Subject: 5 V supply for the standby logic in our control cabinets

Hello,

We build control cabinets that run from a 24 V battery-backed bus. The standby logic in them needs its own isolated 5 V supply module, bolted to the earthed back plate. We need about 1,000 a year. It is a mid-priced product: cost counts, but a dead supply stops a plant.

The bus moves between 18 and 32 V and can drive 30 A into a short circuit. We need 5 V within 5%, from 0.25 to 2 A, for no more than 15 W drawn. A fault must never put more than 7 V on the logic, and an overload or short must shut the output off. Input, output, signals and case must each withstand a 500 V test against the others.

The plate already has four M4 holes on 115 x 58 mm. The module may take up 140 mm along the 115 side, 105 mm along the other with the terminals for its wires included, and 60 mm in height. Keep it under 0.6 kg.

Ten cabinet wires of 0.25 to 2.5 mm² arrive at the front: supply, output, a 24 V sync pulse and a changeover contact that reports a healthy output to our 24 V alarm circuit. A ten-way ribbon with an IEC 60603-13 socket comes from above and takes 5 V and the sync signal to the logic. A fitter must be able to exchange the module without loosening a wire.

The input fuse is to be our stock 5 x 20 mm cartridge (IEC 60127), changed from the front with the module closed. Anyone opening the cabinet must see whether the module has supply and whether its output has failed.

Cabinet air reaches 50 °C, with no fan. The case must stay below 70 °C and be finger-safe to IP20.

Regards,
Cabinet engineering

The designer's answer:

**What 18 to 32 V and 15 W rule out**

The output is 5 V x 2 A = 10 W, so at most 5 W may be lost. A linear regulator at 32 V would lose (32 - 5) x 2 = 54 W. The module has to switch, and the 500 V test asks for a transformer between input and output.

I choose a flyback converter at 100 kHz, in which one wound part both isolates and stores the energy. I estimate 3 W lost, so 13 W in. At 18 V that is 13 / 18 = 0.72 A. A slow 1.6 A glass fuse carries it with room, and its 35 A breaking capacity covers the bus's 30 A.

**A low step beside a tall box**

The ribbon comes from above, the fuse from the front, and the lamps must be seen. All three want to sit on the main board. Under a plain box 51 mm high, the ribbon header's rim would lie 35 mm down a hole.

So the cover has a step 20 mm high along its left side. The header's rim is then 4.4 mm below the step's top, behind a window. The two lamps stand on 7.5 mm spacers and end inside 3.6 mm holes in the step. The fuse holder lies under the step's front end.

**Two folded sheets that earth and cool**

A moulded case would need its own tools for 1,000 a year, and would neither earth the unit nor spread heat. I use two pieces of DC01 steel, laser cut, folded and zinc plated:

- The tray is a U of 1.5 mm sheet with six ears. Four ears carry 4.5 mm holes on 115 x 58 mm and two take clinched M3 nuts for the cover.
- The cover is a stepped hat of 1 mm sheet. A 2 mm cover would add about 0.14 kg and take the unit from 0.5 to 0.64 kg, over the limit.

All holes are cut in the flat, and each piece keeps one bend radius: 0.5 mm in the cover, 1 mm in the tray. The cover's flanges lie on the ears, so the mounting bolts clamp both. The 7 mm flange holes leave the tray's holes to set the position. Each bolt needs a 9 mm washer, because its head alone could sink into the larger hole. One bolt position has still to be marked to stay unpassivated, for earthing.

The cover and the tray's end walls have about 0.025 m² of outer surface. At 10 W/m²K, 3 W gives 3 / (0.025 x 10) = 12 K.

**Getting heat past the terminals**

The MOSFET loses about 0.2 W and the output diode 0.8 W. Screwed straight to the front wall, their legs would come down through the terminal header, which covers the first 8.5 mm of the board. A 10 mm thick aluminium bar between wall and devices moves the legs to 12.25 mm behind the board's front edge, clear of the header.

The bar is 74 x 20 mm and stands on two 12 mm pillars over the 8.6 mm high header. The pillars are 66 mm apart, which clears the header's 52.2 mm width. Two front screws pull the bar against the wall. Silicone pads and long bushes insulate the devices. The bar is sawn from stock, drilled and tapped, so it needs no tooling.

**A transformer for the 500 V test**

I take a bought E 25/13/7 ferrite core with a 7.2 mm square centre leg and a total gap of 0.5 mm. The primary has 20 turns and 60 µH, the secondary 8 turns.

- At 18 V the MOSFET conducts for about 0.43 of each cycle, so the peak current is 0.72 / 0.43 + 0.65 = 2.3 A.
- Flux is 60 µH x 2.3 A / (20 x 51.8 mm²) = 0.13 T. Twice that current would still be under 0.3 T.
- The primary is four 0.4 mm wires, 0.5 mm², at 1.1 A rms: 2.2 A/mm².
- The secondary is four 0.56 mm wires, 0.99 mm², at 2.9 A rms: 2.9 A/mm².

The primary is wound in two halves with the secondary between them, which couples better than one block beside another. Layer tapes run the full 15.6 mm from cheek to cheek. Each winding is 11.6 mm long, with 2 mm of margin tape at each end. Primary leads leave at one end and secondary leads at the other, in PTFE sleeves. The coil's side stops 0.6 mm short of the core's outer leg.

**Boards and isolation**

The main board is FR4, 99 x 72 mm, on four clinched standoffs. Solder joints reach 1.4 mm below it and stay 2.1 mm above the tray's floor, which also carries an insulating film.

The output choke, voltage reference, monitor and relay driver go on a 32 x 28 mm card that stands upright on a pin strip. The small circuit parts on both boards are not drawn. The main board could grow by 9 mm to take these parts, and the unit, then 102 mm deep, would still fit. I prefer the card because it can be tested alone from a 5 V bench supply before it is soldered in. It costs ten pins with a joint at each end, two pins each way for the output current.

**Connections the fitter handles**

Fixed terminals would mean ten screws undone at each exchange. A bought ten-pole plug at 5.08 mm pitch takes the wires and pulls off in one piece. A screwdriver pressing on it bends the header down by only 0.2 mm before the header rests on the sill of the tray's opening. The fuse comes out with its bayonet cap, which passes 0.4 mm above the front wall's sill.

The connectors, coil former, core, fuse parts and fasteners are all catalogue parts.

**Order of assembly**

1. Press standoffs and nuts into the plated tray and lay in the film.
2. Wind the coil, sleeve and wrap its leads, solder its pins, glue in the cores, test and varnish.
3. Solder the card and everything but the two power devices to the main board.
4. Screw the devices and pillars to the bar and the pillars to the board. Only then solder the device legs, so that the screws do not strain them.
5. Lower the board 3.7 mm behind its place, slide it forward 3.5 mm above its seats, and set it down. The tray's opening is 14.6 mm high, so the 8.6 mm header can enter at that height.
6. Fit the front screws, board screws, cover, fuse and plug. Test and label.

**Check against the brief**

- Size: met. 126 mm wide, 93 mm deep with the plug, 51.1 mm high with the label, within 140 x 105 x 60 mm.
- Mass under 0.6 kg: met, 0.5 kg.
- Plate holes: met, four of 4.5 mm on 115 x 58 mm.
- Ten wires: met. The plug's ten cages close from 2.5 to 0.25 mm, and wires of 0.25 to 2.5 mm² are about 0.6 to 2.1 mm thick.
- Ribbon: met by the 2 x 5 header at 2.54 mm pitch.
- Sync signal and changeover contact: to be tested.
- Exchange without loosening a wire: met. Pull the plug and ribbon, then undo four bolts. The ribbon's socket sits down in the window, so it needs a pull tab.
- Fuse from the front, module closed: met, though the cap clears the sill by only 0.4 mm, so the holder ordered must keep its axis height.
- IP20: met. No opening lets a 12 mm finger through: with the plug off, the gap above its header is 5.8 mm, and the ribbon header fills its window to within 4 mm.
- Supply and failure visible: a green and a red lamp stand in view in the step. The red lamp's circuit isn't drawn. A failed output can't light it, so a feed from the input side has to be worked out before release.
- Bus short of 30 A: met by the fuse's 35 A rating.
- 15 W drawn: estimated at 13 W, to be tested.
- 5 V within 5% over the whole range: to be tested.
- 7 V limit: a thyristor shorts the output at about 6.3 V; to be tested.
- Shut-off on overload: the controller latches off after about 15 ms; to be tested.
- 500 V between input, output, signals and case, each against the others: to be tested.
- Case below 70 °C: 50 + 12 = 62 °C by calculation, to be tested.
- Price level: not costed.

**Trade-offs I accept**

- The changeover contact shares a 5.08 mm terminal with the output, so it is for extra-low voltage only, never mains.
- The mounting bolts also hold the cover, so all four must come out before the unit can be opened.
- The 7 mm flange holes lie 1.5 mm from a bend and may pull slightly oval. Their play on the bolts takes that up, but the washer bears on a rim only 1 mm wide.
- Eight coil leads are sleeved and wrapped by hand. The coil former's slots and feet must be checked against the one ordered.

design.py (build123d, millimetres) builds the pieces and their assembly, and ends with product, the parts list, where each made piece names the folder of its shop programs. Its other words: bodies: what moves as one, the first standing still; joins: how the copies of a body hold; joints: a tree, each at 0 in the pose drawn; holds_by: the pair that keeps a setting, or hand, or load; stops: copies that meet at the end of a range; couples: gears, screws, belts and cables; order: each copy with the way it comes from, and how far; show: about six seconds of the product at work; stands: false if it is held, hung or bolted down; mounted: what a wall, door or bench holds; comes_out: pulls right out; in_place: wound, tied or threaded where it sits; yearly: how many are made in a year; spec: the ratings, loads, sizes and flows of such a product; turn: leaves its place by turning; tools: tool points with their payload; harnesses: wires and cables with their ends, holds and runs, cut to length.

FILE: design.py
"""Chassis-mount flyback converter, 18 to 32 V in, 5 V 2 A out."""
from build123d import *


# Cover
width, depth, height = 126, 79, 51
cover_t, cover_r, tray_t, tray_r = 1, 0.5, 1.5, 1
side_x, step_x, step_z = 52, -36.5, 20
flange_z = tray_t + cover_t
lip_x, lip_len, lip_h = (step_x + side_x) / 2, 76.5, 6  # height of the lips
notch_d, lip_gap = 1, 0.2  # each lip stands one thickness proud of the top's corners, behind a wall of the tray
window_x, window_y, window_len = -39.5, 57.5, 23  # inner edge of the window
lamp_hole, fail_at, supply_at = 3.6, (-47, 37.5), (-42, 37.5)
ear_x, mount_ys, mount_hole, flange_hole = 57.5, (14.5, 72.5), 4.5, 7  # M4 bolts on 115 x 58, ISO 273 medium, with ISO 7089 washers on the flange
mounts = [(x, y) for x in (-ear_x, ear_x) for y in mount_ys]
cover_screw_x, cover_hole, cover_screw_len = width / 2 - 6, 4, 4  # in flush nuts 6 from the ears' ends
cover_screws = [(x, depth / 2) for x in (-cover_screw_x, cover_screw_x)]
m3, m3_close, pan_d, washer_t = 3, 3.2, 5.6, 0.5
plain_washer, spring_washer = (6, 3.1, 1), (5.7, 3.1, 0.7)  # DIN 988 and DIN 128, for M3
washer_stack = plain_washer[2] + spring_washer[2]
label_t, label_r = 0.1, 0.5
rating_label, serial_label, legend_label = (42, 74), (7, 32), (10.5, 12)
rating_at, serial_at, legend_at = (7.3, 40.2), (46.5, 44.5), (-44.7, 28)

# Base tray
wall_y, wall_h, wall_gap = notch_d - cover_t - lip_gap - tray_t, 48.5, 0.4
floor_x0, floor_x1 = -50, side_x - cover_t - wall_gap
wall_x0 = step_x + cover_t + wall_gap
fuse_sill, rear_sill = 7.5, 18
ear_w, insert_ear_w, ear_r = 10, 14, 2  # outline of the ears
ears = [*[(y, ear_w) for y in mount_ys], (depth / 2, insert_ear_w)]
port_w, port_h, port_z = 53.5, 14.6, 13.7  # its sill catches the terminal header under a screwdriver's push
front_xs, front_z = (-27.5, 36.5), 34
front_hole, board_hole = 4, 3.5  # they let the bracket and the board settle against the bent wall
standoff_d, standoff_h, insert_d = 5.4, 5, 4.35
clinch_play, clinch_grip, clinch_head = 0.05, 0.08, 1  # the barrel drops through the plated hole, and the head bites
standoffs = [(x, y) for x in (-34.5, 43.5) for y in (13.5, 68)]
clinch_holes = [(standoffs, standoff_d + clinch_play), (cover_screws, insert_d + clinch_play)]

# Circuit board and the film under it
board_w, board_d, board_t, board_y = 99, 72, 1.6, 36.5
board_z = standoff_h + board_t
lead_len = board_t + 1.4
film_w, film_d, film_t, film_y, film_r, film_hole = 99, 74, 0.25, 38.5, 1, 6

# Terminal plug and header, 5.08 pitch with 1 mm pins; z from the board's top, y from their meeting face
poles, pitch, terminal_x, terminal_y = 10, 5.08, 2, -3
pole_xs = [(i - (poles - 1) / 2) * pitch for i in range(poles)]
plug_w, plug_d, plug_h = poles * pitch, 10, 13.7
header_d, header_h, header_row = 12, 8.6, 10
nose_d, nose_h, contact_z, contact_w = 8, 6.4, 4.2, 1
clamp_y, clamp_d, clamp_pitch, clamp_seat, clamp_lift = -3.5, 2.5, 0.45, 10.4, 2.25
cage_w, cage_h, cage_z, clamp_len = 3.8, 6, 1.5, 4.3
plug_top, ledge_z, ledge_d, funnel, funnel_z, well_d, dimple_y = 8.2, 9.9, 0.4, (4, 7.2), 5.3, 3.9, -6.3

# Fuse holder for an IEC 60127 5 x 20 cartridge; y from its face
holder_x, holder_y, holder_w, holder_h, holder_len = -44, 2, 12.4, 11.6, 32
holder_pins = (30, 20)
cap_d, cap_out, cap_in = 9, 2, 15
fuse_d, fuse_len, fuse_y = 5.2, 20, 10

# Box header, IEC 60603-13, 2 x 5; lamps
grid, box_x, box_w, box_len, box_h, box_floor, box_pin = 2.54, -44.3, 8.9, 20.3, 9, 2.4, 0.64
box_pins = [(i * grid / 2, j * grid) for j in (2, 1, 0, -1, -2) for i in (-1, 1)]
lamp_pins, spacer_h = [(0, -grid / 2), (0, grid / 2)], 7.5

# Heat bracket and its two TO-220 devices
bracket_len, bracket_d, bracket_h = 74, 10, 20
pillar_af, pillar_h, pillar_stud, pillar_span, pillar_tap = 5.5, 12, 6, 66, 8  # two pillars seat it on the board, astride the terminal header
bracket_x, bracket_y, bracket_z = sum(front_xs) / 2, wall_y + tray_t + bracket_d / 2, board_z + pillar_h + bracket_h / 2
pillars = [(bracket_x + i * pillar_span / 2, bracket_y) for i in (-1, 1)]
mosfet_x, diode_x, device_z = -20, 12, 29.3
pad_t, tab_t, tab_hole, leg_y = 0.25, 1.3, 3.7, 2.7
bush_t, bush_d, bush_len, bush_room = 1, 3.6, 3, (4.5, 2)  # the bush reaches through tab and pad into the bracket
pad_y = bracket_y + bracket_d / 2
tab_y = pad_y + pad_t
mosfet_legs, diode_legs = (grid, 0, -grid), (grid, -grid)
wall_holes, device_holes = ([(x - bracket_x, z - bracket_z) for x in xs] for xs, z in ((front_xs, front_z), ((mosfet_x, diode_x), device_z)))

# Transformer on a catalogue E 25/13/7 core (IEC 63093-8) and its ten-pin coil former, axis along x, z from the core's underside
core_w, core_len, core_leg, core_window, core_slot, core_r, air_gap = 25, 12.6, 7.2, 18, 9, 0.3, 0.5
bore, tube, tube_r, bobbin_len, cheek, bobbin_t = 7.5, 9.7, 0.9, 17.6, 17.2, 1
rail_w, rail_len, post_w, post_h, post_r, foot_h = 4.8, 26, 2.2, 6.4, 0.6, 12  # the feet leave room under the posts for two leads of two wraps each
pin_d, pin_len, pin_rows, pin_pitch, row_pins = 0.8, 13, 8 * grid, 2 * grid, 5
pin_top = pin_len - foot_h - lead_len
bobbin_pins = [(i * pin_rows / 2, i * (j - row_pins // 2) * pin_pitch) for i in (-1, 1) for j in range(row_pins)]
cheek_gap, margin = bobbin_len - 2 * bobbin_t, 2  # tapes run from cheek to cheek; each winding lies between a margin tape and a lead tape
coil_len = cheek_gap - 2 * margin
primary_wire, secondary_wire, primary_amps, secondary_amps = 0.4, 0.56, 1.1, 2.9  # four strands in hand; rms
builds = (0.9, 0.15, 1.3, 0.15, 0.9, 0.15)  # half the primary, tape, secondary, tape, half the primary, tape
pin_builds = (1.5, 0.15) * 3  # on the pin side, outside the core, the coil swells over its leads; drawn so from cheek to cheek
coil_x, coil_y, coil_z = 3, 33, board_z + foot_h

# Lead-outs: the windings' own enamelled strands in thin-wall AWG 18 PTFE sleeve, four of 0.4 or two of 0.56 in each
sleeve, lead_wire = 1.4, "0.5 mm2 PTFE"
slot_y, slot_w = pin_pitch / 2, pin_pitch - post_w
slot_near, slot_far = slot_y - sleeve / 2, slot_y + sleeve / 2  # two sleeves lie side by side in each slot
# Where a lead meets its pin: depth under the post, and the way it comes from (outward, toward its slot, up)
high_wrap, low_wrap, corner_wrap = (2.5, (0.2, 0.5, 1)), (3.5, (0, 0.5, 1)), (2.5, (1, 1, 0))
lead_outs = {  # by layer: end of the winding, place across the coil, pin, wrap, net, colour, free length
    0: [("start", -slot_far, 4, high_wrap, "DRAIN", "blue", 10), ("finish", -slot_near, 3, high_wrap, "LINK", "white", 10)],
    2: [("start A", -slot_near, 6, corner_wrap, "SEC", "yellow", 15), ("start B", -slot_far, 7, high_wrap, "SEC", "yellow", 8.2),
        ("finish A", slot_near, 8, high_wrap, "GND", "black", 8.2), ("finish B", slot_far, 9, high_wrap, "GND", "black", 8.2)],
    4: [("start", slot_near, 3, low_wrap, "LINK", "white", 7.2), ("finish", slot_far, 2, low_wrap, "VIN", "red", 7.2)],
}
lead_zs = {n: (sleeve - tube) / 2 - sum(pin_builds[:n + 1]) for n in lead_outs}  # from the coil's axis; the next tape bears on the sleeves

# Output card for filter, reference and monitor, upright on a right-angle pin strip, so that each board is tested from one supply
card_w, card_h, card_lift = 32, 28, 1
strip_x, strip_y, strip_rise, strip_hole, strip_ways = 24, 50.5, 4, 1.1, 10
strip_xs = [(i - (strip_ways - 1) / 2) * grid for i in range(strip_ways)]
card_pins = [(x, strip_rise - card_lift) for x in strip_xs]

# Plated holes for terminal, box header, pin strip, fuse holder, transformer, MOSFET, diode and lamps: diameter, and places from pin 1 on
leads = {
    "J1": (1.6, [(terminal_x + x, terminal_y + header_row) for x in pole_xs]),
    "J2": (1.1, [(box_x + x, window_y + y) for x, y in box_pins]),
    "J3": (strip_hole, [(strip_x + x, strip_y) for x in strip_xs]),
    "F1": (1.3, [(holder_x, holder_y + y) for y in holder_pins]),
    "T1": (1.1, [(coil_x + x, coil_y + y) for x, y in bobbin_pins]),
    "Q1": (1.1, [(mosfet_x + x, tab_y + leg_y) for x in mosfet_legs]),
    "D7": (1.1, [(diode_x + x, tab_y + leg_y) for x in diode_legs]),
    "D5": (0.8, [(supply_at[0], supply_at[1] + y) for _, y in lamp_pins]),
    "D6": (0.8, [(fail_at[0], fail_at[1] + y) for _, y in lamp_pins]),
}

# Middle lines of the folded sheets
wall_mid, riser_mid = side_x - cover_t / 2, step_x + cover_t / 2
flange_mid, step_mid, top_mid = (z - cover_t / 2 for z in (flange_z, step_z, height))
front_mid, rear_mid, floor_mid = wall_y + tray_t / 2, depth - lip_gap - tray_t / 2, tray_t / 2
front_lip, rear_lip = notch_d - cover_t / 2, depth + cover_t / 2
cover_line = [(-width / 2, flange_mid), (-wall_mid, flange_mid), (-wall_mid, step_mid), (riser_mid, step_mid),
              (riser_mid, top_mid), (wall_mid, top_mid), (wall_mid, flange_mid), (width / 2, flange_mid)]
lip_line = [(front_lip, height - lip_h), (front_lip, top_mid), (rear_lip, top_mid), (rear_lip, height - lip_h)]
tray_line = [(front_mid, wall_h), (front_mid, floor_mid), (rear_mid, floor_mid), (rear_mid, wall_h)]
reliefs, relief_len = [(floor_x0 - tray_t / 2, rear_mid), (floor_x1 + tray_t / 2, rear_mid)], 6  # between rear bend and ears

UP = (Align.CENTER, Align.CENTER, Align.MIN)
DOWN = (Align.CENTER, Align.CENTER, Align.MAX)
BACK = (Align.CENTER, Align.MIN, Align.CENTER)
LEFT_UP = (Align.MAX, Align.CENTER, Align.MIN)


def folded(line, t, r):
    """Section of a sheet that is folded along its middle line."""
    with BuildSketch(mode=Mode.PRIVATE) as section:
        with BuildLine():
            FilletPolyline(*line, radius=r + t / 2)
        trace(line_width=t)
    return section.sketch


def make_cover():
    hat, lips = folded(cover_line, cover_t, cover_r), folded(lip_line, cover_t, cover_r)
    with BuildPart() as cover:
        extrude(Plane.XZ * hat, depth, dir=(0, 1, 0))
        with Locations((lip_x, depth / 2, height)):
            Box(lip_len, depth, cover_t, align=DOWN, mode=Mode.SUBTRACT)
        with Locations((lip_x, 0, height)):  # shallow corner notches beside the front lip
            Box(side_x - step_x, 2 * notch_d, cover_t + cover_r, align=DOWN, mode=Mode.SUBTRACT)
        extrude(Plane.YZ.offset(lip_x) * lips, lip_len / 2, both=True)
        with Locations((window_x, window_y, step_z - cover_t - cover_r)):  # the window runs through the step's bend
            Box(side_x + window_x, window_len, cover_t + cover_r, align=LEFT_UP, mode=Mode.SUBTRACT)
        for places, d in ((mounts, flange_hole), (cover_screws, cover_hole), ([fail_at, supply_at], lamp_hole)):
            with Locations(*places):
                Hole(d / 2)
    return cover.part


def make_base_tray():
    channel = folded(tray_line, tray_t, tray_r)
    with BuildPart() as tray:
        extrude(Plane.YZ.offset(floor_x0) * channel, floor_x1 - floor_x0, dir=(1, 0, 0))
        with BuildSketch():
            for y, wide in ears:
                with Locations((0, y)):
                    RectangleRounded(width, wide, ear_r)
            with Locations((floor_x0, 0)):
                Rectangle(floor_x1 - floor_x0, depth, align=Align.MIN, mode=Mode.SUBTRACT)
            with Locations(*reliefs):
                SlotOverall(relief_len, tray_t, rotation=90, mode=Mode.SUBTRACT)
        extrude(amount=tray_t)
        with Locations((wall_x0, front_mid, fuse_sill), (wall_x0, rear_mid, rear_sill)):
            Box(wall_x0 - floor_x0, tray_t, wall_h, align=LEFT_UP, mode=Mode.SUBTRACT)
        with BuildSketch(Plane.XZ.offset(-wall_y)):
            with Locations((terminal_x, port_z)):
                Rectangle(port_w, port_h)
            with Locations(*[(x, front_z) for x in front_xs]):
                Circle(front_hole / 2)
        extrude(amount=-tray_t, mode=Mode.SUBTRACT)
        for places, d in ((mounts, mount_hole), *clinch_holes):
            with Locations(*places):
                Hole(d / 2)
    return tray.part


def make_label(size):
    with BuildPart() as label:
        with BuildSketch():
            RectangleRounded(*size, label_r)
        extrude(amount=label_t)
    return label.part


def make_rating_label():
    return make_label(rating_label)


def make_serial_label():
    return make_label(serial_label)


def make_legend_label():
    return make_label(legend_label)


def make_insulating_sheet():
    with BuildPart() as sheet:
        with BuildSketch():
            with Locations((0, film_y)):
                RectangleRounded(film_w, film_d, film_r)
            with Locations(*standoffs):
                Circle(film_hole / 2, mode=Mode.SUBTRACT)
        extrude(amount=film_t)
    return sheet.part


def make_circuit_board():
    with BuildPart() as board:
        with BuildSketch():
            with Locations((0, board_y)):
                Rectangle(board_w, board_d)
            for d, places in [(board_hole, standoffs), (m3_close, pillars), *leads.values()]:
                with Locations(*places):
                    Circle(d / 2, mode=Mode.SUBTRACT)
        extrude(amount=board_t)
    return board.part


def make_output_card():
    with BuildPart() as card:
        with BuildSketch():
            Rectangle(card_w, card_h, align=(Align.CENTER, Align.MIN))
            with Locations(*card_pins):
                Circle(strip_hole / 2, mode=Mode.SUBTRACT)
        extrude(amount=board_t)
    return card.part


def make_heat_bracket():
    with BuildPart() as bracket:
        Box(bracket_len, bracket_d, bracket_h)
        with Locations(Plane.XZ), Locations(*wall_holes):
            Hole(m3 / 2)
        with Locations(*[Pos(x, bracket_d / 2, z) * Rot(X=-90) for x, z in device_holes]):
            CounterBoreHole(m3 / 2, bush_room[0] / 2, bush_room[1])
        with Locations(-Plane.XY.offset(-bracket_h / 2)), GridLocations(pillar_span, 0, 2, 1):
            Hole(m3 / 2, pillar_tap)
    return bracket.part


def make_layer(n, length, slots=()):
    """Layer n on the bobbin, over those that are wound before it. Before each of the slots it has an open bed for two leads."""
    with BuildPart() as layer:
        with BuildSketch(Plane.YZ):
            for count, mode in ((n + 1, Mode.ADD), (n, Mode.SUBTRACT)):
                build, pin_build = sum(builds[:count]), sum(pin_builds[:count])
                with Locations((0, (build - pin_build) / 2)):
                    RectangleRounded(tube + 2 * build, tube + build + pin_build, tube_r + build, mode=mode)
            for y in slots:
                with Locations((y, lead_zs[n] - sleeve / 2)):
                    RectangleRounded(2 * sleeve, 2 * sleeve, sleeve / 2, mode=Mode.SUBTRACT)
        extrude(amount=length / 2, both=True)
    return layer.part


def make_inner_primary():
    return make_layer(0, coil_len)


def make_inner_tape():
    return make_layer(1, cheek_gap)


def make_secondary_winding():
    return make_layer(2, coil_len)


def make_middle_tape():
    return make_layer(3, cheek_gap)


def make_outer_primary():
    return make_layer(4, coil_len)


def make_outer_tape():
    return make_layer(5, cheek_gap)


def make_inner_margin_tape():
    return make_layer(0, margin)


def make_middle_margin_tape():
    return make_layer(2, margin)


def make_outer_margin_tape():
    return make_layer(4, margin)


def make_inner_lead_tape():
    return make_layer(0, margin, [-slot_y])


def make_middle_lead_tape():
    return make_layer(2, margin, [-slot_y, slot_y])


def make_outer_lead_tape():
    return make_layer(4, margin, [slot_y])



def make_ring(outside, inside, h):
    with BuildPart() as ring:
        Cylinder(outside / 2, h, align=UP)
        Hole(inside / 2)
    return ring.part


def make_clinched(d, h):
    with BuildPart() as fastener:
        Cylinder(d / 2, h, align=UP)
        Cylinder((d + clinch_play + clinch_grip) / 2, clinch_head, align=UP)
        Hole(m3 / 2)
    return fastener.part


def make_pillar():
    with BuildPart() as pillar:
        with BuildSketch():
            RegularPolygon(pillar_af / 2, 6, major_radius=False)
        extrude(amount=pillar_h)
        Cylinder(m3 / 2, pillar_h + pillar_stud, align=UP)
        Cylinder(m3 / 2, pillar_stud, align=UP, mode=Mode.SUBTRACT)
    return pillar.part


def make_bobbin():
    with BuildPart() as bobbin:
        with BuildSketch(Plane.YZ), Locations((0, bore / 2)):
            RectangleRounded(tube, tube, tube_r)
        extrude(amount=bobbin_len / 2, both=True)
        with Locations((0, 0, -post_h)), GridLocations(bobbin_len - bobbin_t, 0, 2, 1):
            Box(bobbin_t, cheek, post_h + (bore + cheek) / 2, align=UP)
        with GridLocations(cheek_gap + rail_w, 0, 2, 1):  # rails under the core
            Box(rail_w, rail_len, bobbin_t, align=DOWN)
            with GridLocations(0, pin_pitch, 1, row_pins):  # posts for the pins; the leads leave through the slots between them
                Box(rail_w, post_w, post_h, align=DOWN)
            with GridLocations(0, rail_len - bobbin_t, 1, 2):  # feet
                Box(rail_w, bobbin_t, foot_h, align=DOWN)
        Box(bobbin_len, bore, bore, align=UP, mode=Mode.SUBTRACT)
        with Locations((0, 0, -post_h)), GridLocations(0, pin_pitch, 1, 2):  # the two middle slots run on through both cheeks, up to the tube
            Box(bobbin_len, slot_w, post_h - (tube - bore) / 2, align=UP, mode=Mode.SUBTRACT)
        fillet(bobbin.edges().filter_by(Axis.X).group_by(Axis.Z)[1], post_r)  # the edges that the leads are drawn round
        with Locations(*[(x, y, pin_top) for x, y in bobbin_pins]):
            Cylinder(pin_d / 2, pin_len, align=DOWN, mode=Mode.SUBTRACT)
    return bobbin.part


def make_core_half():
    with BuildPart() as core:
        with BuildSketch():
            Rectangle(core_len, core_w, align=(Align.MIN, Align.CENTER))
            RectangleRounded(2 * core_slot, core_window, core_r, mode=Mode.SUBTRACT)
            with Locations((core_len, 0)):
                Rectangle(core_len - air_gap / 2, core_leg, align=(Align.MAX, Align.CENTER))
        extrude(amount=core_leg)
    return core.part


def make_bobbin_pin():
    with BuildPart() as pin:
        Cylinder(pin_d / 2, pin_len, align=DOWN)
    return pin.part


def make_slotted_screw(d, length, head_d, head_h):
    with BuildPart() as screw:
        Cylinder(head_d / 2, head_h, align=UP)
        fillet(screw.edges().sort_by(Axis.Z)[-1], head_d / 10)
        with Locations((0, 0, head_h)):
            Box(head_d, d / 4, 0.9, align=DOWN, mode=Mode.SUBTRACT)
        Cylinder(d / 2, length, align=DOWN)
    return screw.part


def make_pan_screw(length):
    with BuildPart() as screw:
        Cylinder(pan_d / 2, 2.4, align=UP)
        fillet(screw.edges().sort_by(Axis.Z)[-1], 1.3)
        with BuildSketch(Plane.XY.offset(2.4)):  # six-lobe socket, size 10
            Circle(1.4)
            with PolarLocations(1.55, 6):
                Circle(0.55, mode=Mode.SUBTRACT)
        extrude(amount=-1.2, mode=Mode.SUBTRACT)
        Cylinder(m3 / 2, length, align=DOWN)
    return screw.part


def make_terminal_header():
    with BuildPart() as header:
        with Locations((0, 0, header_h / 2)):
            Box(plug_w + 1.4, header_d, header_h, align=BACK)
        with Locations((0, 0, contact_z)):
            Box(plug_w - 0.2, nose_d, nose_h + 0.2, align=BACK, mode=Mode.SUBTRACT)
            with GridLocations(pitch, 0, poles, 1):
                Box(contact_w, nose_d, contact_w, align=BACK)
        with Locations(*[(x, header_row) for x in pole_xs]):
            Box(contact_w, contact_w, lead_len, align=DOWN)
    return header.part


def make_terminal_plug():
    with BuildPart() as plug:
        with BuildSketch(Plane.YZ) as side:
            Polygon((0, 0), (0, plug_h), (-plug_top, plug_h), (ledge_d - plug_d, ledge_z), (-plug_d, ledge_z), (-plug_d, 0), align=None)
            fillet(side.vertices().group_by(Axis.Y)[0].sort_by(Axis.X)[0], 0.6)
        extrude(amount=plug_w / 2, both=True)
        with Locations((0, 0, contact_z)):
            Box(plug_w - 0.4, nose_d, nose_h, align=BACK)
            with GridLocations(pitch, 0, poles, 1):
                Box(contact_w, nose_d, contact_w, align=BACK, mode=Mode.SUBTRACT)
        with BuildSketch(Plane.XZ.offset(plug_d)):  # wire funnels
            with Locations(*[(x, funnel_z) for x in pole_xs]):
                Rectangle(*funnel)
        extrude(amount=-5, taper=8, mode=Mode.SUBTRACT)
        with GridLocations(pitch, 0, poles, 1):
            with Locations((0, clamp_y, cage_z)):
                Box(cage_w + 0.2, cage_w + 0.2, cage_h + clamp_lift, align=UP, mode=Mode.SUBTRACT)
            with Locations((0, clamp_y, plug_h)):
                CounterBoreHole(clamp_d / 2 + 0.05, well_d / 2, plug_h - clamp_seat, 6)
            with Locations((0, clamp_y, cage_z + 3.8)):  # the bar that the cage draws the wire against
                Box(2.6, cage_w + 0.2, 1.4)
            with Locations((0, dimple_y, plug_h)):
                Hole(0.4, 0.3)
    return plug.part


def make_terminal_cage():
    with BuildPart() as cage:
        Box(cage_w, cage_w, cage_h, align=UP)
        with Locations((0, 0, 0.6)):
            Box(cage_w - 1, cage_w, 4, align=UP, mode=Mode.SUBTRACT)
        with Locations((0, 0, cage_h)):
            Hole(clamp_d / 2, 2)
    return cage.part


def make_fuse_holder():
    with BuildPart() as holder:
        Box(holder_w, holder_len, holder_h, align=BACK)
        with BuildSketch(Plane.XZ):
            Circle(5.7)
        extrude(amount=0.6)
        with Locations(Plane.XZ):
            CounterBoreHole(fuse_d / 2 + 0.05, cap_d / 2 + 0.05, cap_in, fuse_y + fuse_len)
        with Locations(*[(0, y, -holder_h / 2) for y in holder_pins]):
            Cylinder(0.5, lead_len, align=DOWN)
    return holder.part


def make_fuse_cap():
    with BuildPart() as cap:
        with BuildSketch(Plane.XZ.offset(cap_out)):
            Circle(cap_d / 2)
        extrude(amount=-cap_out - cap_in)
        chamfer(cap.edges().sort_by(Axis.Y)[0], 0.4)
        with Locations((0, -cap_out, 0)):
            Box(cap_d - 1.2, 1.2, 1.2, align=BACK, mode=Mode.SUBTRACT)
        with BuildSketch(Plane.XZ.offset(-fuse_y)):
            Circle(fuse_d / 2)
        extrude(amount=-fuse_len, mode=Mode.SUBTRACT)
    return cap.part


def make_fuse():
    with BuildPart() as fuse:
        Cylinder(fuse_d / 2 - 0.2, fuse_len, align=UP)
        with Locations((0, 0, 0), (0, 0, fuse_len - 5)):
            Cylinder(fuse_d / 2, 5, align=UP)
    return fuse.part


def make_box_header():
    with BuildPart() as header:
        Box(box_w, box_len, box_h, align=UP)
        with Locations((0, 0, box_floor)):
            Box(box_w - 2.4, box_len - 2.4, box_h, align=UP, mode=Mode.SUBTRACT)
        chamfer(header.faces().sort_by(Axis.Z)[-1].inner_wires()[0].edges(), 0.4)
        with Locations((0, 0, box_floor)):  # polarising slot
            Box(box_w, 4.5, box_h, align=LEFT_UP, mode=Mode.SUBTRACT)
        with Locations(*box_pins):
            Box(box_pin, box_pin, box_floor, align=UP, mode=Mode.SUBTRACT)
    return header.part


def make_header_pin():
    with BuildPart() as pin:
        Box(box_pin, box_pin, lead_len + box_floor + 6, align=UP)
        chamfer(pin.edges().group_by(Axis.Z)[-1], 0.15)
    return pin.part


def make_pin_strip():
    with BuildPart() as strip:
        Box(strip_ways * grid, grid, grid, align=UP)
        with GridLocations(grid, 0, strip_ways, 1):
            Box(box_pin, box_pin, grid, align=UP, mode=Mode.SUBTRACT)
    return strip.part


def make_strip_pin():
    elbow = folded([(0, -lead_len), (0, strip_rise), (grid / 2 + lead_len, strip_rise)], box_pin, box_pin / 2)
    with BuildPart() as pin:
        extrude(Plane.YZ * elbow, box_pin / 2, both=True)
    return pin.part


def make_led():
    with BuildPart() as led:
        Cylinder(1.5, 5.2, align=UP)
        fillet(led.edges().sort_by(Axis.Z)[-1], 1.4)
        Cylinder(1.9, 1, align=UP)
        with Locations(*lamp_pins):
            Cylinder(0.25, spacer_h + lead_len, align=DOWN)
    return led.part


def make_spacer():
    with BuildPart() as spacer:
        Cylinder(2.2, spacer_h, align=UP)
        with Locations(*lamp_pins):
            Hole(0.3)
    return spacer.part


def make_to220(legs):
    """The origin is the tab's hole, on the cooling face."""
    with BuildPart() as device:
        with Locations((0, 0, -5)):
            Box(10, tab_t, 15.6, align=BACK)
        with Locations((0, 0, -8.3)):
            Box(10, 4.5, 9, align=BACK)
        with Locations(Plane.XZ):
            Hole(tab_hole / 2)
        with Locations(*[(x, leg_y, board_z - lead_len - device_z) for x in legs]):
            Box(0.8, 0.5, 13, align=UP)
    return device.part


def make_thermal_pad():
    with BuildPart() as pad:
        with Locations((0, 0, -4.5)):
            Box(13, pad_t, 18, align=BACK)
        with Locations(Plane.XZ):
            Hole(bush_d / 2)
    return pad.part


def make_bush():
    with BuildPart() as bush:
        Cylinder(3, bush_t, align=UP)
        Cylinder(bush_d / 2, bush_len, align=DOWN)
        Hole(m3 / 2 + 0.05)
    return bush.part


if __name__ == "__main__":
    terminal = Pos(terminal_x, terminal_y, board_z)
    holder = Pos(holder_x, holder_y, board_z + holder_h / 2)
    box = Pos(box_x, window_y, board_z)
    strip = Pos(strip_x, strip_y, board_z)
    transformer = Pos(coil_x, coil_y, coil_z)
    coil = transformer * Pos(Z=bore / 2)
    device_xs = (mosfet_x, diode_x)
    primary_end, secondary_end = (coil * Pos(X=i * (coil_len + margin) / 2) for i in (-1, 1))
    cover_seats = [Pos(x, y, flange_z) for x, y in cover_screws]
    board_seats = [Pos(x, y, board_z) for x, y in standoffs] + [Pos(x, y, standoff_h) * Rot(X=180) for x, y in pillars]
    device_seats = [Pos(x, tab_y + tab_t + bush_t, device_z) * Rot(X=-90) for x in device_xs]
    assembly = Compound(children=[
        Location() * make_base_tray(),  # Base tray-1
        Location() * make_cover(),  # Cover-1
        *[Pos(x, y) * make_clinched(insert_d, tray_t) for x, y in cover_screws],  # Threaded insert
        *[seat * make_ring(*plain_washer) for seat in cover_seats + device_seats],  # Plain washer
        *[seat * Pos(Z=plain_washer[2]) * make_ring(*spring_washer) for seat in cover_seats + device_seats],  # Spring washer
        *[seat * Pos(Z=washer_stack) * make_slotted_screw(m3, cover_screw_len, 6, 1.8) for seat in cover_seats],  # Cover screw
        Pos(*rating_at, height) * make_rating_label(),  # Rating label-1
        Pos(*serial_at, height) * make_serial_label(),  # Serial label-1
        Pos(*legend_at, step_z) * make_legend_label(),  # Legend label-1
        *[Pos(x, y) * make_clinched(standoff_d, standoff_h) for x, y in standoffs],  # Standoff
        Pos(Z=tray_t) * make_insulating_sheet(),  # Insulating sheet-1
        Pos(Z=standoff_h) * make_circuit_board(),  # Circuit board-1
        strip * make_pin_strip(),  # Pin strip-1
        *[strip * Pos(X=x) * make_strip_pin() for x in strip_xs],  # Strip pin
        strip * Pos(0, grid / 2 + board_t, card_lift) * Rot(X=90) * make_output_card(),  # Output card-1
        *[seat * make_ring(5.5, m3_close, washer_t) for seat in board_seats],  # Lock washer
        *[seat * Pos(Z=washer_t) * make_pan_screw(6) for seat in board_seats],  # Board screw
        Pos(bracket_x, bracket_y, bracket_z) * make_heat_bracket(),  # Heat bracket-1
        *[Pos(x, y, board_z) * make_pillar() for x, y in pillars],  # Pillar
        *[Pos(x, wall_y, front_z) * Rot(X=90) * make_pan_screw(8) for x in front_xs],  # Front screw
        *[Pos(x, pad_y, device_z) * make_thermal_pad() for x in device_xs],  # Thermal pad
        Pos(mosfet_x, tab_y, device_z) * make_to220(mosfet_legs),  # MOSFET-1
        Pos(diode_x, tab_y, device_z) * make_to220(diode_legs),  # Schottky diode-1
        *[Pos(x, tab_y + tab_t, device_z) * Rot(X=-90) * make_bush() for x in device_xs],  # Insulating bush
        *[seat * Pos(Z=washer_stack) * make_pan_screw(12) for seat in device_seats],  # Device screw
        transformer * make_bobbin(),  # Bobbin-1
        *[transformer * Pos(x, y, pin_top) * make_bobbin_pin() for x, y in bobbin_pins],  # Bobbin pin
        coil * make_inner_primary(),  # Inner primary-1
        coil * make_inner_tape(),  # Inner tape-1
        coil * make_secondary_winding(),  # Secondary winding-1
        coil * make_middle_tape(),  # Middle tape-1
        coil * make_outer_primary(),  # Outer primary-1
        coil * make_outer_tape(),  # Outer tape-1
        secondary_end * make_inner_margin_tape(),  # Inner margin tape-1
        primary_end * make_middle_margin_tape(),  # Middle margin tape-1
        secondary_end * make_outer_margin_tape(),  # Outer margin tape-1
        primary_end * make_inner_lead_tape(),  # Inner lead tape-1
        secondary_end * make_middle_lead_tape(),  # Middle lead tape-1
        primary_end * make_outer_lead_tape(),  # Outer lead tape-1
        *[transformer * Rot(Z=turn) * make_core_half() for turn in (0, 180)],  # Core half
        terminal * make_terminal_header(),  # Terminal header-1
        terminal * make_terminal_plug(),  # Terminal plug-1
        *[terminal * Pos(x, clamp_y, clamp_seat) * make_slotted_screw(clamp_d, clamp_len, well_d - 0.2, 2) for x in pole_xs],  # Terminal screw
        *[terminal * Pos(x, clamp_y, cage_z) * make_terminal_cage() for x in pole_xs],  # Terminal cage
        holder * make_fuse_holder(),  # Fuse holder-1
        holder * Rot(Y=55) * make_fuse_cap(),  # Fuse cap-1
        holder * Pos(Y=fuse_y) * Rot(X=-90) * make_fuse(),  # Fuse-1
        box * make_box_header(),  # Box header-1
        *[box * Pos(x, y, -lead_len) * make_header_pin() for x, y in box_pins],  # Header pin
        *[Pos(x, y, board_z) * make_spacer() for x, y in (supply_at, fail_at)],  # Spacer
        Pos(*supply_at, board_z + spacer_h) * make_led(),  # Supply LED-1
        Pos(*fail_at, board_z + spacer_h) * make_led(),  # Fail LED-1
    ])


def copies(name, count):
    return [f"{name}-{n + 1}" for n in range(count)]


def made(name, material, finish, **more):
    return {name: {"folder": name.lower().replace(" ", "_"), "material": material, "finish": finish, **more}}


def thread(male, start, end, d=m3, lead=0.5):
    return {"male": male, "d": d, "pitch": lead, "from": start, "to": end}


def screw(name, length, *size):
    return {"bought": name, "finish": "zinc steel", "material": "steel", "threads": [thread(True, [0, 0, 0], [0, 0, -length], *size)]}


def nut(name, length, *more):
    return {"bought": name, "finish": "zinc steel", "material": "steel", "threads": [thread(False, [0, 0, 0], [0, 0, length]), *more]}


def put(names, way, travel=30):
    return {"put": names, "from": way, "travel": travel}


def harness(n, amps):
    """The leads of layer n: taped down in the beds of its lead tape, then through a slot in the cheek and round a post to the pin."""
    ends, runs, wires = {}, [], []
    skin = pin_d / 2 / 2 ** 0.5  # each lead meets its pin at 45 degrees from the row; its two soldered wraps are left out
    for end, y, pin, (drop, (dx, dy, dz)), net, colour, length in lead_outs[n]:
        pin_x, pin_y = bobbin_pins[pin - 1]
        out, across = (1 if pin_x > 0 else -1), (1 if y > pin_y else -1)
        ends[end] = {"on": layers[n], "by": "lead", "out": [out, 0, 0],
                     "at": [coil_x + out * coil_len / 2, coil_y + y, coil_z + bore / 2 + lead_zs[n]]}
        ends[f"pin {pin}"] = {"on": former_pins[pin - 1], "by": "solder", "out": [out * dx, across * dy, dz],
                              "at": [coil_x + pin_x + out * skin, coil_y + pin_y + across * skin, coil_z - post_h - drop]}
        past_post = [coil_x + out * (cheek_gap / 2 + rail_w + sleeve / 2), coil_y + pin_y + across * pin_pitch, coil_z - post_h - sleeve]
        points = [past_post] if abs(y - pin_y) > pin_pitch else []  # on its way to a corner pin it passes outside the neighbour
        runs.append([end, length, *points, f"pin {pin}"])
        wires.append([net, f"{end}.1", f"pin {pin}.1", f"{lead_wire} {colour}", amps])
    return {"name": layers[n].replace("-1", " leads"), "after": layers[n], "ends": ends, "runs": runs, "wires": wires}


above, below, front, rear = [0, 0, 1], [0, 0, -1], [0, -1, 0], [0, 1, 0]
yellow_zinc = "#b39a62 zinc steel"
plug_unit = "pluggable screw terminal block with header, 10 poles, 5.08 pitch, 300 V 12 A"
holder_unit = "PCB fuse holder for 5 x 20 with sprung bayonet cap, 250 V 6.3 A"
box_unit = "box header 2 x 5, 2.54 pitch"
strip_unit = "right-angle pin header 1 x 10, 2.54 pitch, 3 A a pin"
bobbin_unit = "coil former for E 25/13/7, horizontal, one section, 10 pins at 5.08"
former_pins, strip_pins = copies("Bobbin pin", 2 * row_pins), copies("Strip pin", strip_ways)
layers = ["Inner primary-1", "Inner tape-1", "Secondary winding-1", "Middle tape-1", "Outer primary-1", "Outer tape-1"]
margin_tapes = [[f"{name} margin tape-1", f"{name} lead tape-1"] for name in ("Inner", "Middle", "Outer")]
wraps = [names for ends, wire, tape in zip(margin_tapes, layers[::2], layers[1::2]) for names in (ends, [wire], [tape])]
clinched, lock_washers, board_screws = copies("Standoff", 4) + copies("Threaded insert", 2), copies("Lock washer", 6), copies("Board screw", 6)
plain_washers, spring_washers = copies("Plain washer", 4), copies("Spring washer", 4)
clamps = [(n + 1, [terminal_x + x, terminal_y + clamp_y, board_z + clamp_seat]) for n, x in enumerate(pole_xs)]
clamp_turn = 360 * clamp_lift / clamp_pitch

product = {
    "name": "DC-DC power supply module, 24 V to 5 V 2 A",
    "yearly": 1000,
    "pieces": {
        **made("Base tray", "steel DC01", yellow_zinc),
        **made("Cover", "steel DC01", yellow_zinc),
        **made("Rating label", "polyester film", "#d8d8d6 plastic"),
        **made("Serial label", "polyester film", "#d8d8d6 plastic"),
        **made("Legend label", "polyester film", "#d8d8d6 plastic"),
        **made("Insulating sheet", "polyester film", "white plastic"),
        **made("Circuit board", "FR4", "green plastic"),
        **made("Output card", "FR4", "green plastic"),
        **made("Heat bracket", "aluminium 6063-T6", "aluminium"),
        **made("Inner primary", "copper winding", "copper"),
        **made("Outer primary", "copper winding", "copper"),
        **made("Secondary winding", "copper winding", "copper"),
        **made("Inner tape", "insulation winding", "yellow plastic"),
        **made("Middle tape", "insulation winding", "yellow plastic"),
        **made("Outer tape", "insulation winding", "yellow plastic"),
        **made("Inner margin tape", "insulation winding", "white plastic"),
        **made("Middle margin tape", "insulation winding", "white plastic"),
        **made("Outer margin tape", "insulation winding", "white plastic"),
        **made("Inner lead tape", "insulation winding", "white plastic"),
        **made("Middle lead tape", "insulation winding", "white plastic"),
        **made("Outer lead tape", "insulation winding", "white plastic"),
        "Standoff": nut("self-clinching standoff M3 x 5, 5.4 barrel", standoff_h),
        "Threaded insert": nut("self-clinching flush nut M3 for 1.5 sheet", tray_t),
        "Pillar": nut("hexagon pillar M3 x 12, male-female", pillar_stud, thread(True, [0, 0, pillar_h], [0, 0, pillar_h + pillar_stud])),
        "Plain washer": {"bought": "DIN 988 support washer 3 x 6 x 1", "finish": "zinc steel", "material": "steel"},
        "Spring washer": {"bought": "DIN 128 spring lock washer 3.1 x 5.7 x 0.7", "finish": "zinc steel", "material": "spring steel"},
        "Lock washer": {"bought": "serrated lock washer 3.2 x 5.5 x 0.5", "finish": "zinc steel", "material": "steel"},
        "Cover screw": screw("DIN 85 slotted pan head screw M3x4", cover_screw_len),
        "Board screw": screw("ISO 14583 six-lobe pan head screw M3x6", 6),
        "Front screw": screw("ISO 14583 six-lobe pan head screw M3x8 with locking patch", 8),
        "Device screw": screw("ISO 14583 six-lobe pan head screw M3x12", 12),
        "Thermal pad": {"bought": "TO-220 thermal pad 13 x 18 x 0.25", "finish": "grey rubber", "material": "silicone"},
        "Insulating bush": {"bought": "TO-220 insulating bush M3, shank 3.6 x 3", "finish": "white plastic", "material": "PA6-GF30"},
        "MOSFET": {"bought": "MOSFET IRF540N TO-220, 100 V, 0.2 W lost", "finish": "black plastic", "grams": 2},
        "Schottky diode": {"bought": "Schottky diode 20TQ045 TO-220, 45 V 20 A, 0.8 W lost", "finish": "black plastic", "grams": 2},
        "Core half": {"bought": "ferrite core half E 25/13/7, N87, gapped 0.25", "finish": "dark grey plastic", "material": "ceramic ferrite MnZn", "grams": 8},
        "Bobbin": {"bought": bobbin_unit, "finish": "black plastic", "material": "PBT-GF30 V0"},
        "Bobbin pin": {"bought": bobbin_unit, "finish": "tin", "material": "brass C260"},
        "Pin strip": {"bought": strip_unit, "finish": "black plastic", "material": "PBT-GF30 V0"},
        "Strip pin": {"bought": strip_unit, "finish": "tin", "material": "brass C260"},
        "Terminal header": {"bought": plug_unit, "finish": "black plastic", "material": "PA6 V0", "grams": 4},
        "Terminal plug": {"bought": plug_unit, "finish": "#aaa59b plastic", "material": "PA6 V0", "grams": 10},
        "Terminal screw": screw(plug_unit, clamp_len, clamp_d, clamp_pitch),
        "Terminal cage": {"bought": plug_unit, "finish": "zinc steel", "material": "steel",
                          "threads": [thread(False, [0, 0, cage_h], [0, 0, cage_h - 1.4], clamp_d, clamp_pitch)]},
        "Fuse holder": {"bought": holder_unit, "finish": "black plastic", "material": "PBT-GF30 V0", "grams": 5},
        "Fuse cap": {"bought": holder_unit, "finish": "black plastic", "material": "PBT-GF30 V0", "grams": 2},
        "Fuse": {"bought": "fuse 5x20 T 1.6 A 250 V", "finish": "nickel", "grams": 1},
        "Box header": {"bought": box_unit, "finish": "#1f78a8 plastic", "material": "PBT-GF30 V0"},
        "Header pin": {"bought": box_unit, "finish": "brass", "material": "brass C260"},
        "Spacer": {"bought": "nylon two-hole spacer 4.4 x 7.5", "finish": "black plastic", "material": "PA6"},
        "Supply LED": {"bought": "green LED, 3 mm, 2 V 20 mA", "finish": "#1d4a38 plastic"},
        "Fail LED": {"bought": "red LED, 3 mm, 2 V 20 mA", "finish": "#7a1518 plastic"},
    },
    "bodies": {
        "case": ["Base tray-1"], "plug": ["Terminal plug-1"], "cap": ["Fuse cap-1", "Fuse-1"],
        **{f"{part} {n}": [f"Terminal {part}-{n}"] for n, _ in clamps for part in ("screw", "cage")},
    },
    "joins": [
        *[[name, "Base tray-1", "press"] for name in clinched],  # self-clinching: the sheet flows into a groove under the head
        *[[f"{name} label-1", "Cover-1", "glue"] for name in ("Rating", "Serial", "Legend")],
        *[[name, "Bobbin-1", "press"] for name in former_pins],  # the former comes pinned
        *[[outer, inner, "glue"] for outer, inner in zip(layers, ["Bobbin-1", *layers])],  # wound tight and varnished
        *[[name, under, "glue"] for ends, under in zip(margin_tapes, ["Bobbin-1", *layers[1::2]]) for name in ends],
        *[[name, "Bobbin-1", "glue"] for name in copies("Core half", 2)],
        ["Core half-1", "Core half-2", "glue"],
        *[[name, "Circuit board-1", "solder"] for name in (
            "Terminal header-1", "Fuse holder-1", "MOSFET-1", "Schottky diode-1", "Supply LED-1", "Fail LED-1",
            *former_pins, *strip_pins, *copies("Header pin", 10))],
        *[[name, "Output card-1", "solder"] for name in strip_pins],
        ["Insulating sheet-1", "Base tray-1", "glue"],  # self-adhesive film
        ["Fuse-1", "Fuse cap-1", "press"],  # the cap's sprung socket grips the cartridge
    ],
    "joints": [
        {"name": "plug", "type": "slide", "on": "case", "moves": "plug", "at": [terminal_x, terminal_y, board_z + contact_z],
         "axis": front, "range": [0, 20], "comes_out": True, "holds_by": ["Terminal plug-1", "Terminal header-1"]},
        {"name": "cap", "type": "turn-slide", "on": "case", "moves": "cap", "at": [holder_x, holder_y, board_z + holder_h / 2],
         "axis": front, "range": {"turn": [0, 55], "slide": [0, 36]}, "comes_out": True, "holds_by": ["Fuse cap-1", "Fuse holder-1"]},
        *[{"name": f"screw {n}", "type": "hinge", "on": "plug", "moves": f"screw {n}", "at": at, "axis": below, "range": [0, clamp_turn]} for n, at in clamps],
        *[{"name": f"cage {n}", "type": "slide", "on": "plug", "moves": f"cage {n}", "at": at, "axis": above, "range": [0, clamp_lift]} for n, at in clamps],
    ],
    "stops": [{"joint": "plug", "at": 0, "between": ["Terminal plug-1", "Terminal header-1"]}],
    "couples": [{"follows": f"cage {n}", "drive": f"screw {n}", "ratio": clamp_pitch / 360,
                 "between": [f"Terminal cage-{n}", f"Terminal screw-{n}"]} for n, _ in clamps],
    # All else is soldered to the boards; the wires in the terminal plug and the ribbon on the box header belong to the cabinet
    "harnesses": [harness(0, primary_amps), harness(2, secondary_amps / 2), harness(4, primary_amps)],
    "order": [
        {"put": ["Base tray-1"]}, put(clinched, below), put(["Insulating sheet-1"], above, 60),
        {"group": "transformer", "steps": [
            {"put": ["Bobbin-1", *former_pins]}, *[{"put": names, "in_place": "wound"} for names in wraps],
            put(["Core half-1"], [1, 0, 0]), put(["Core half-2"], [-1, 0, 0])]},
        {"group": "bracket", "steps": [
            {"put": ["Heat bracket-1"]}, put(copies("Pillar", 2), below), put(copies("Thermal pad", 2), rear), put(["MOSFET-1", "Schottky diode-1"], rear),
            put(copies("Insulating bush", 2), rear), put(plain_washers[2:], rear), put(spring_washers[2:], rear), put(copies("Device screw", 2), rear)]},
        {"group": "card", "steps": [{"put": ["Output card-1"]}, put(["Pin strip-1", *strip_pins], front)]},
        {"group": "board", "steps": [
            {"put": ["Circuit board-1"]}, put(["Terminal header-1", "Fuse holder-1"], above), put(["Box header-1", *copies("Header pin", 10)], above),
            put(copies("Spacer", 2), above), put(["Supply LED-1", "Fail LED-1"], above), put(["@transformer"], above), put(["@card"], above),
            put(["@bracket"], above), put(lock_washers[4:], below), put(board_screws[4:], below)]},  # the pillars are screwed down before the devices are soldered
        {"put": ["@board"], "path": [[0, 0, 3.5], [0, 3.7, 0], [0, 0, 60]]},
        put(copies("Front screw", 2), front), put(lock_washers[:4], above, 60), put(board_screws[:4], above, 60),
        put(["Cover-1"], above, 60), put(plain_washers[:2], above), put(spring_washers[:2], above), put(copies("Cover screw", 2), above),
        {"group": "fuse", "steps": [{"put": ["Fuse cap-1"]}, put(["Fuse-1"], rear)]}, put(["@fuse"], front, 40),
        put(["Terminal plug-1", *copies("Terminal screw", poles), *copies("Terminal cage", poles)], front),
        put(["Rating label-1", "Serial label-1", "Legend label-1"], above, 40),
    ],
    "show": [
        {"move": {"plug": 20, "cap.turn": 55}, "seconds": 0.8}, {"move": {"cap.slide": 36}, "seconds": 0.8},
        {"move": {"cap.slide": 0}, "seconds": 0.8},
        {"move": {"cap.turn": 0, **{f"screw {n}": clamp_turn for n, _ in clamps}}, "seconds": 1.5},
        {"move": {"plug": 0}, "seconds": 0.8}, {"light": True, "seconds": 1.5},
    ],
    "stands": False, "mounted": ["Base tray-1"],
    "spec": {
        "size": [width, rear_lip + cover_t / 2 - terminal_y + plug_d, height], "grams": 500,
        "volts": 24, "amps": 2, "watts": 13, "watts_lost": 3, "hz": 0, "ka": 0.035, "cooling": "AN", "ip": 20,
        "mates": [["Base tray-1", "holes 115"], ["Fuse-1", "fuse 5x20"],
                  ["Terminal plug-1", "wire 0.25 to 2.5 mm2"], ["Box header-1", "IEC 60603-13 10 way"]],
        "swap": {"pull": front, "grip": "Terminal plug-1", "release": "plug", "live": False, "tools": True},  # the plug pulls by hand; four bolts then free the module
    },
}
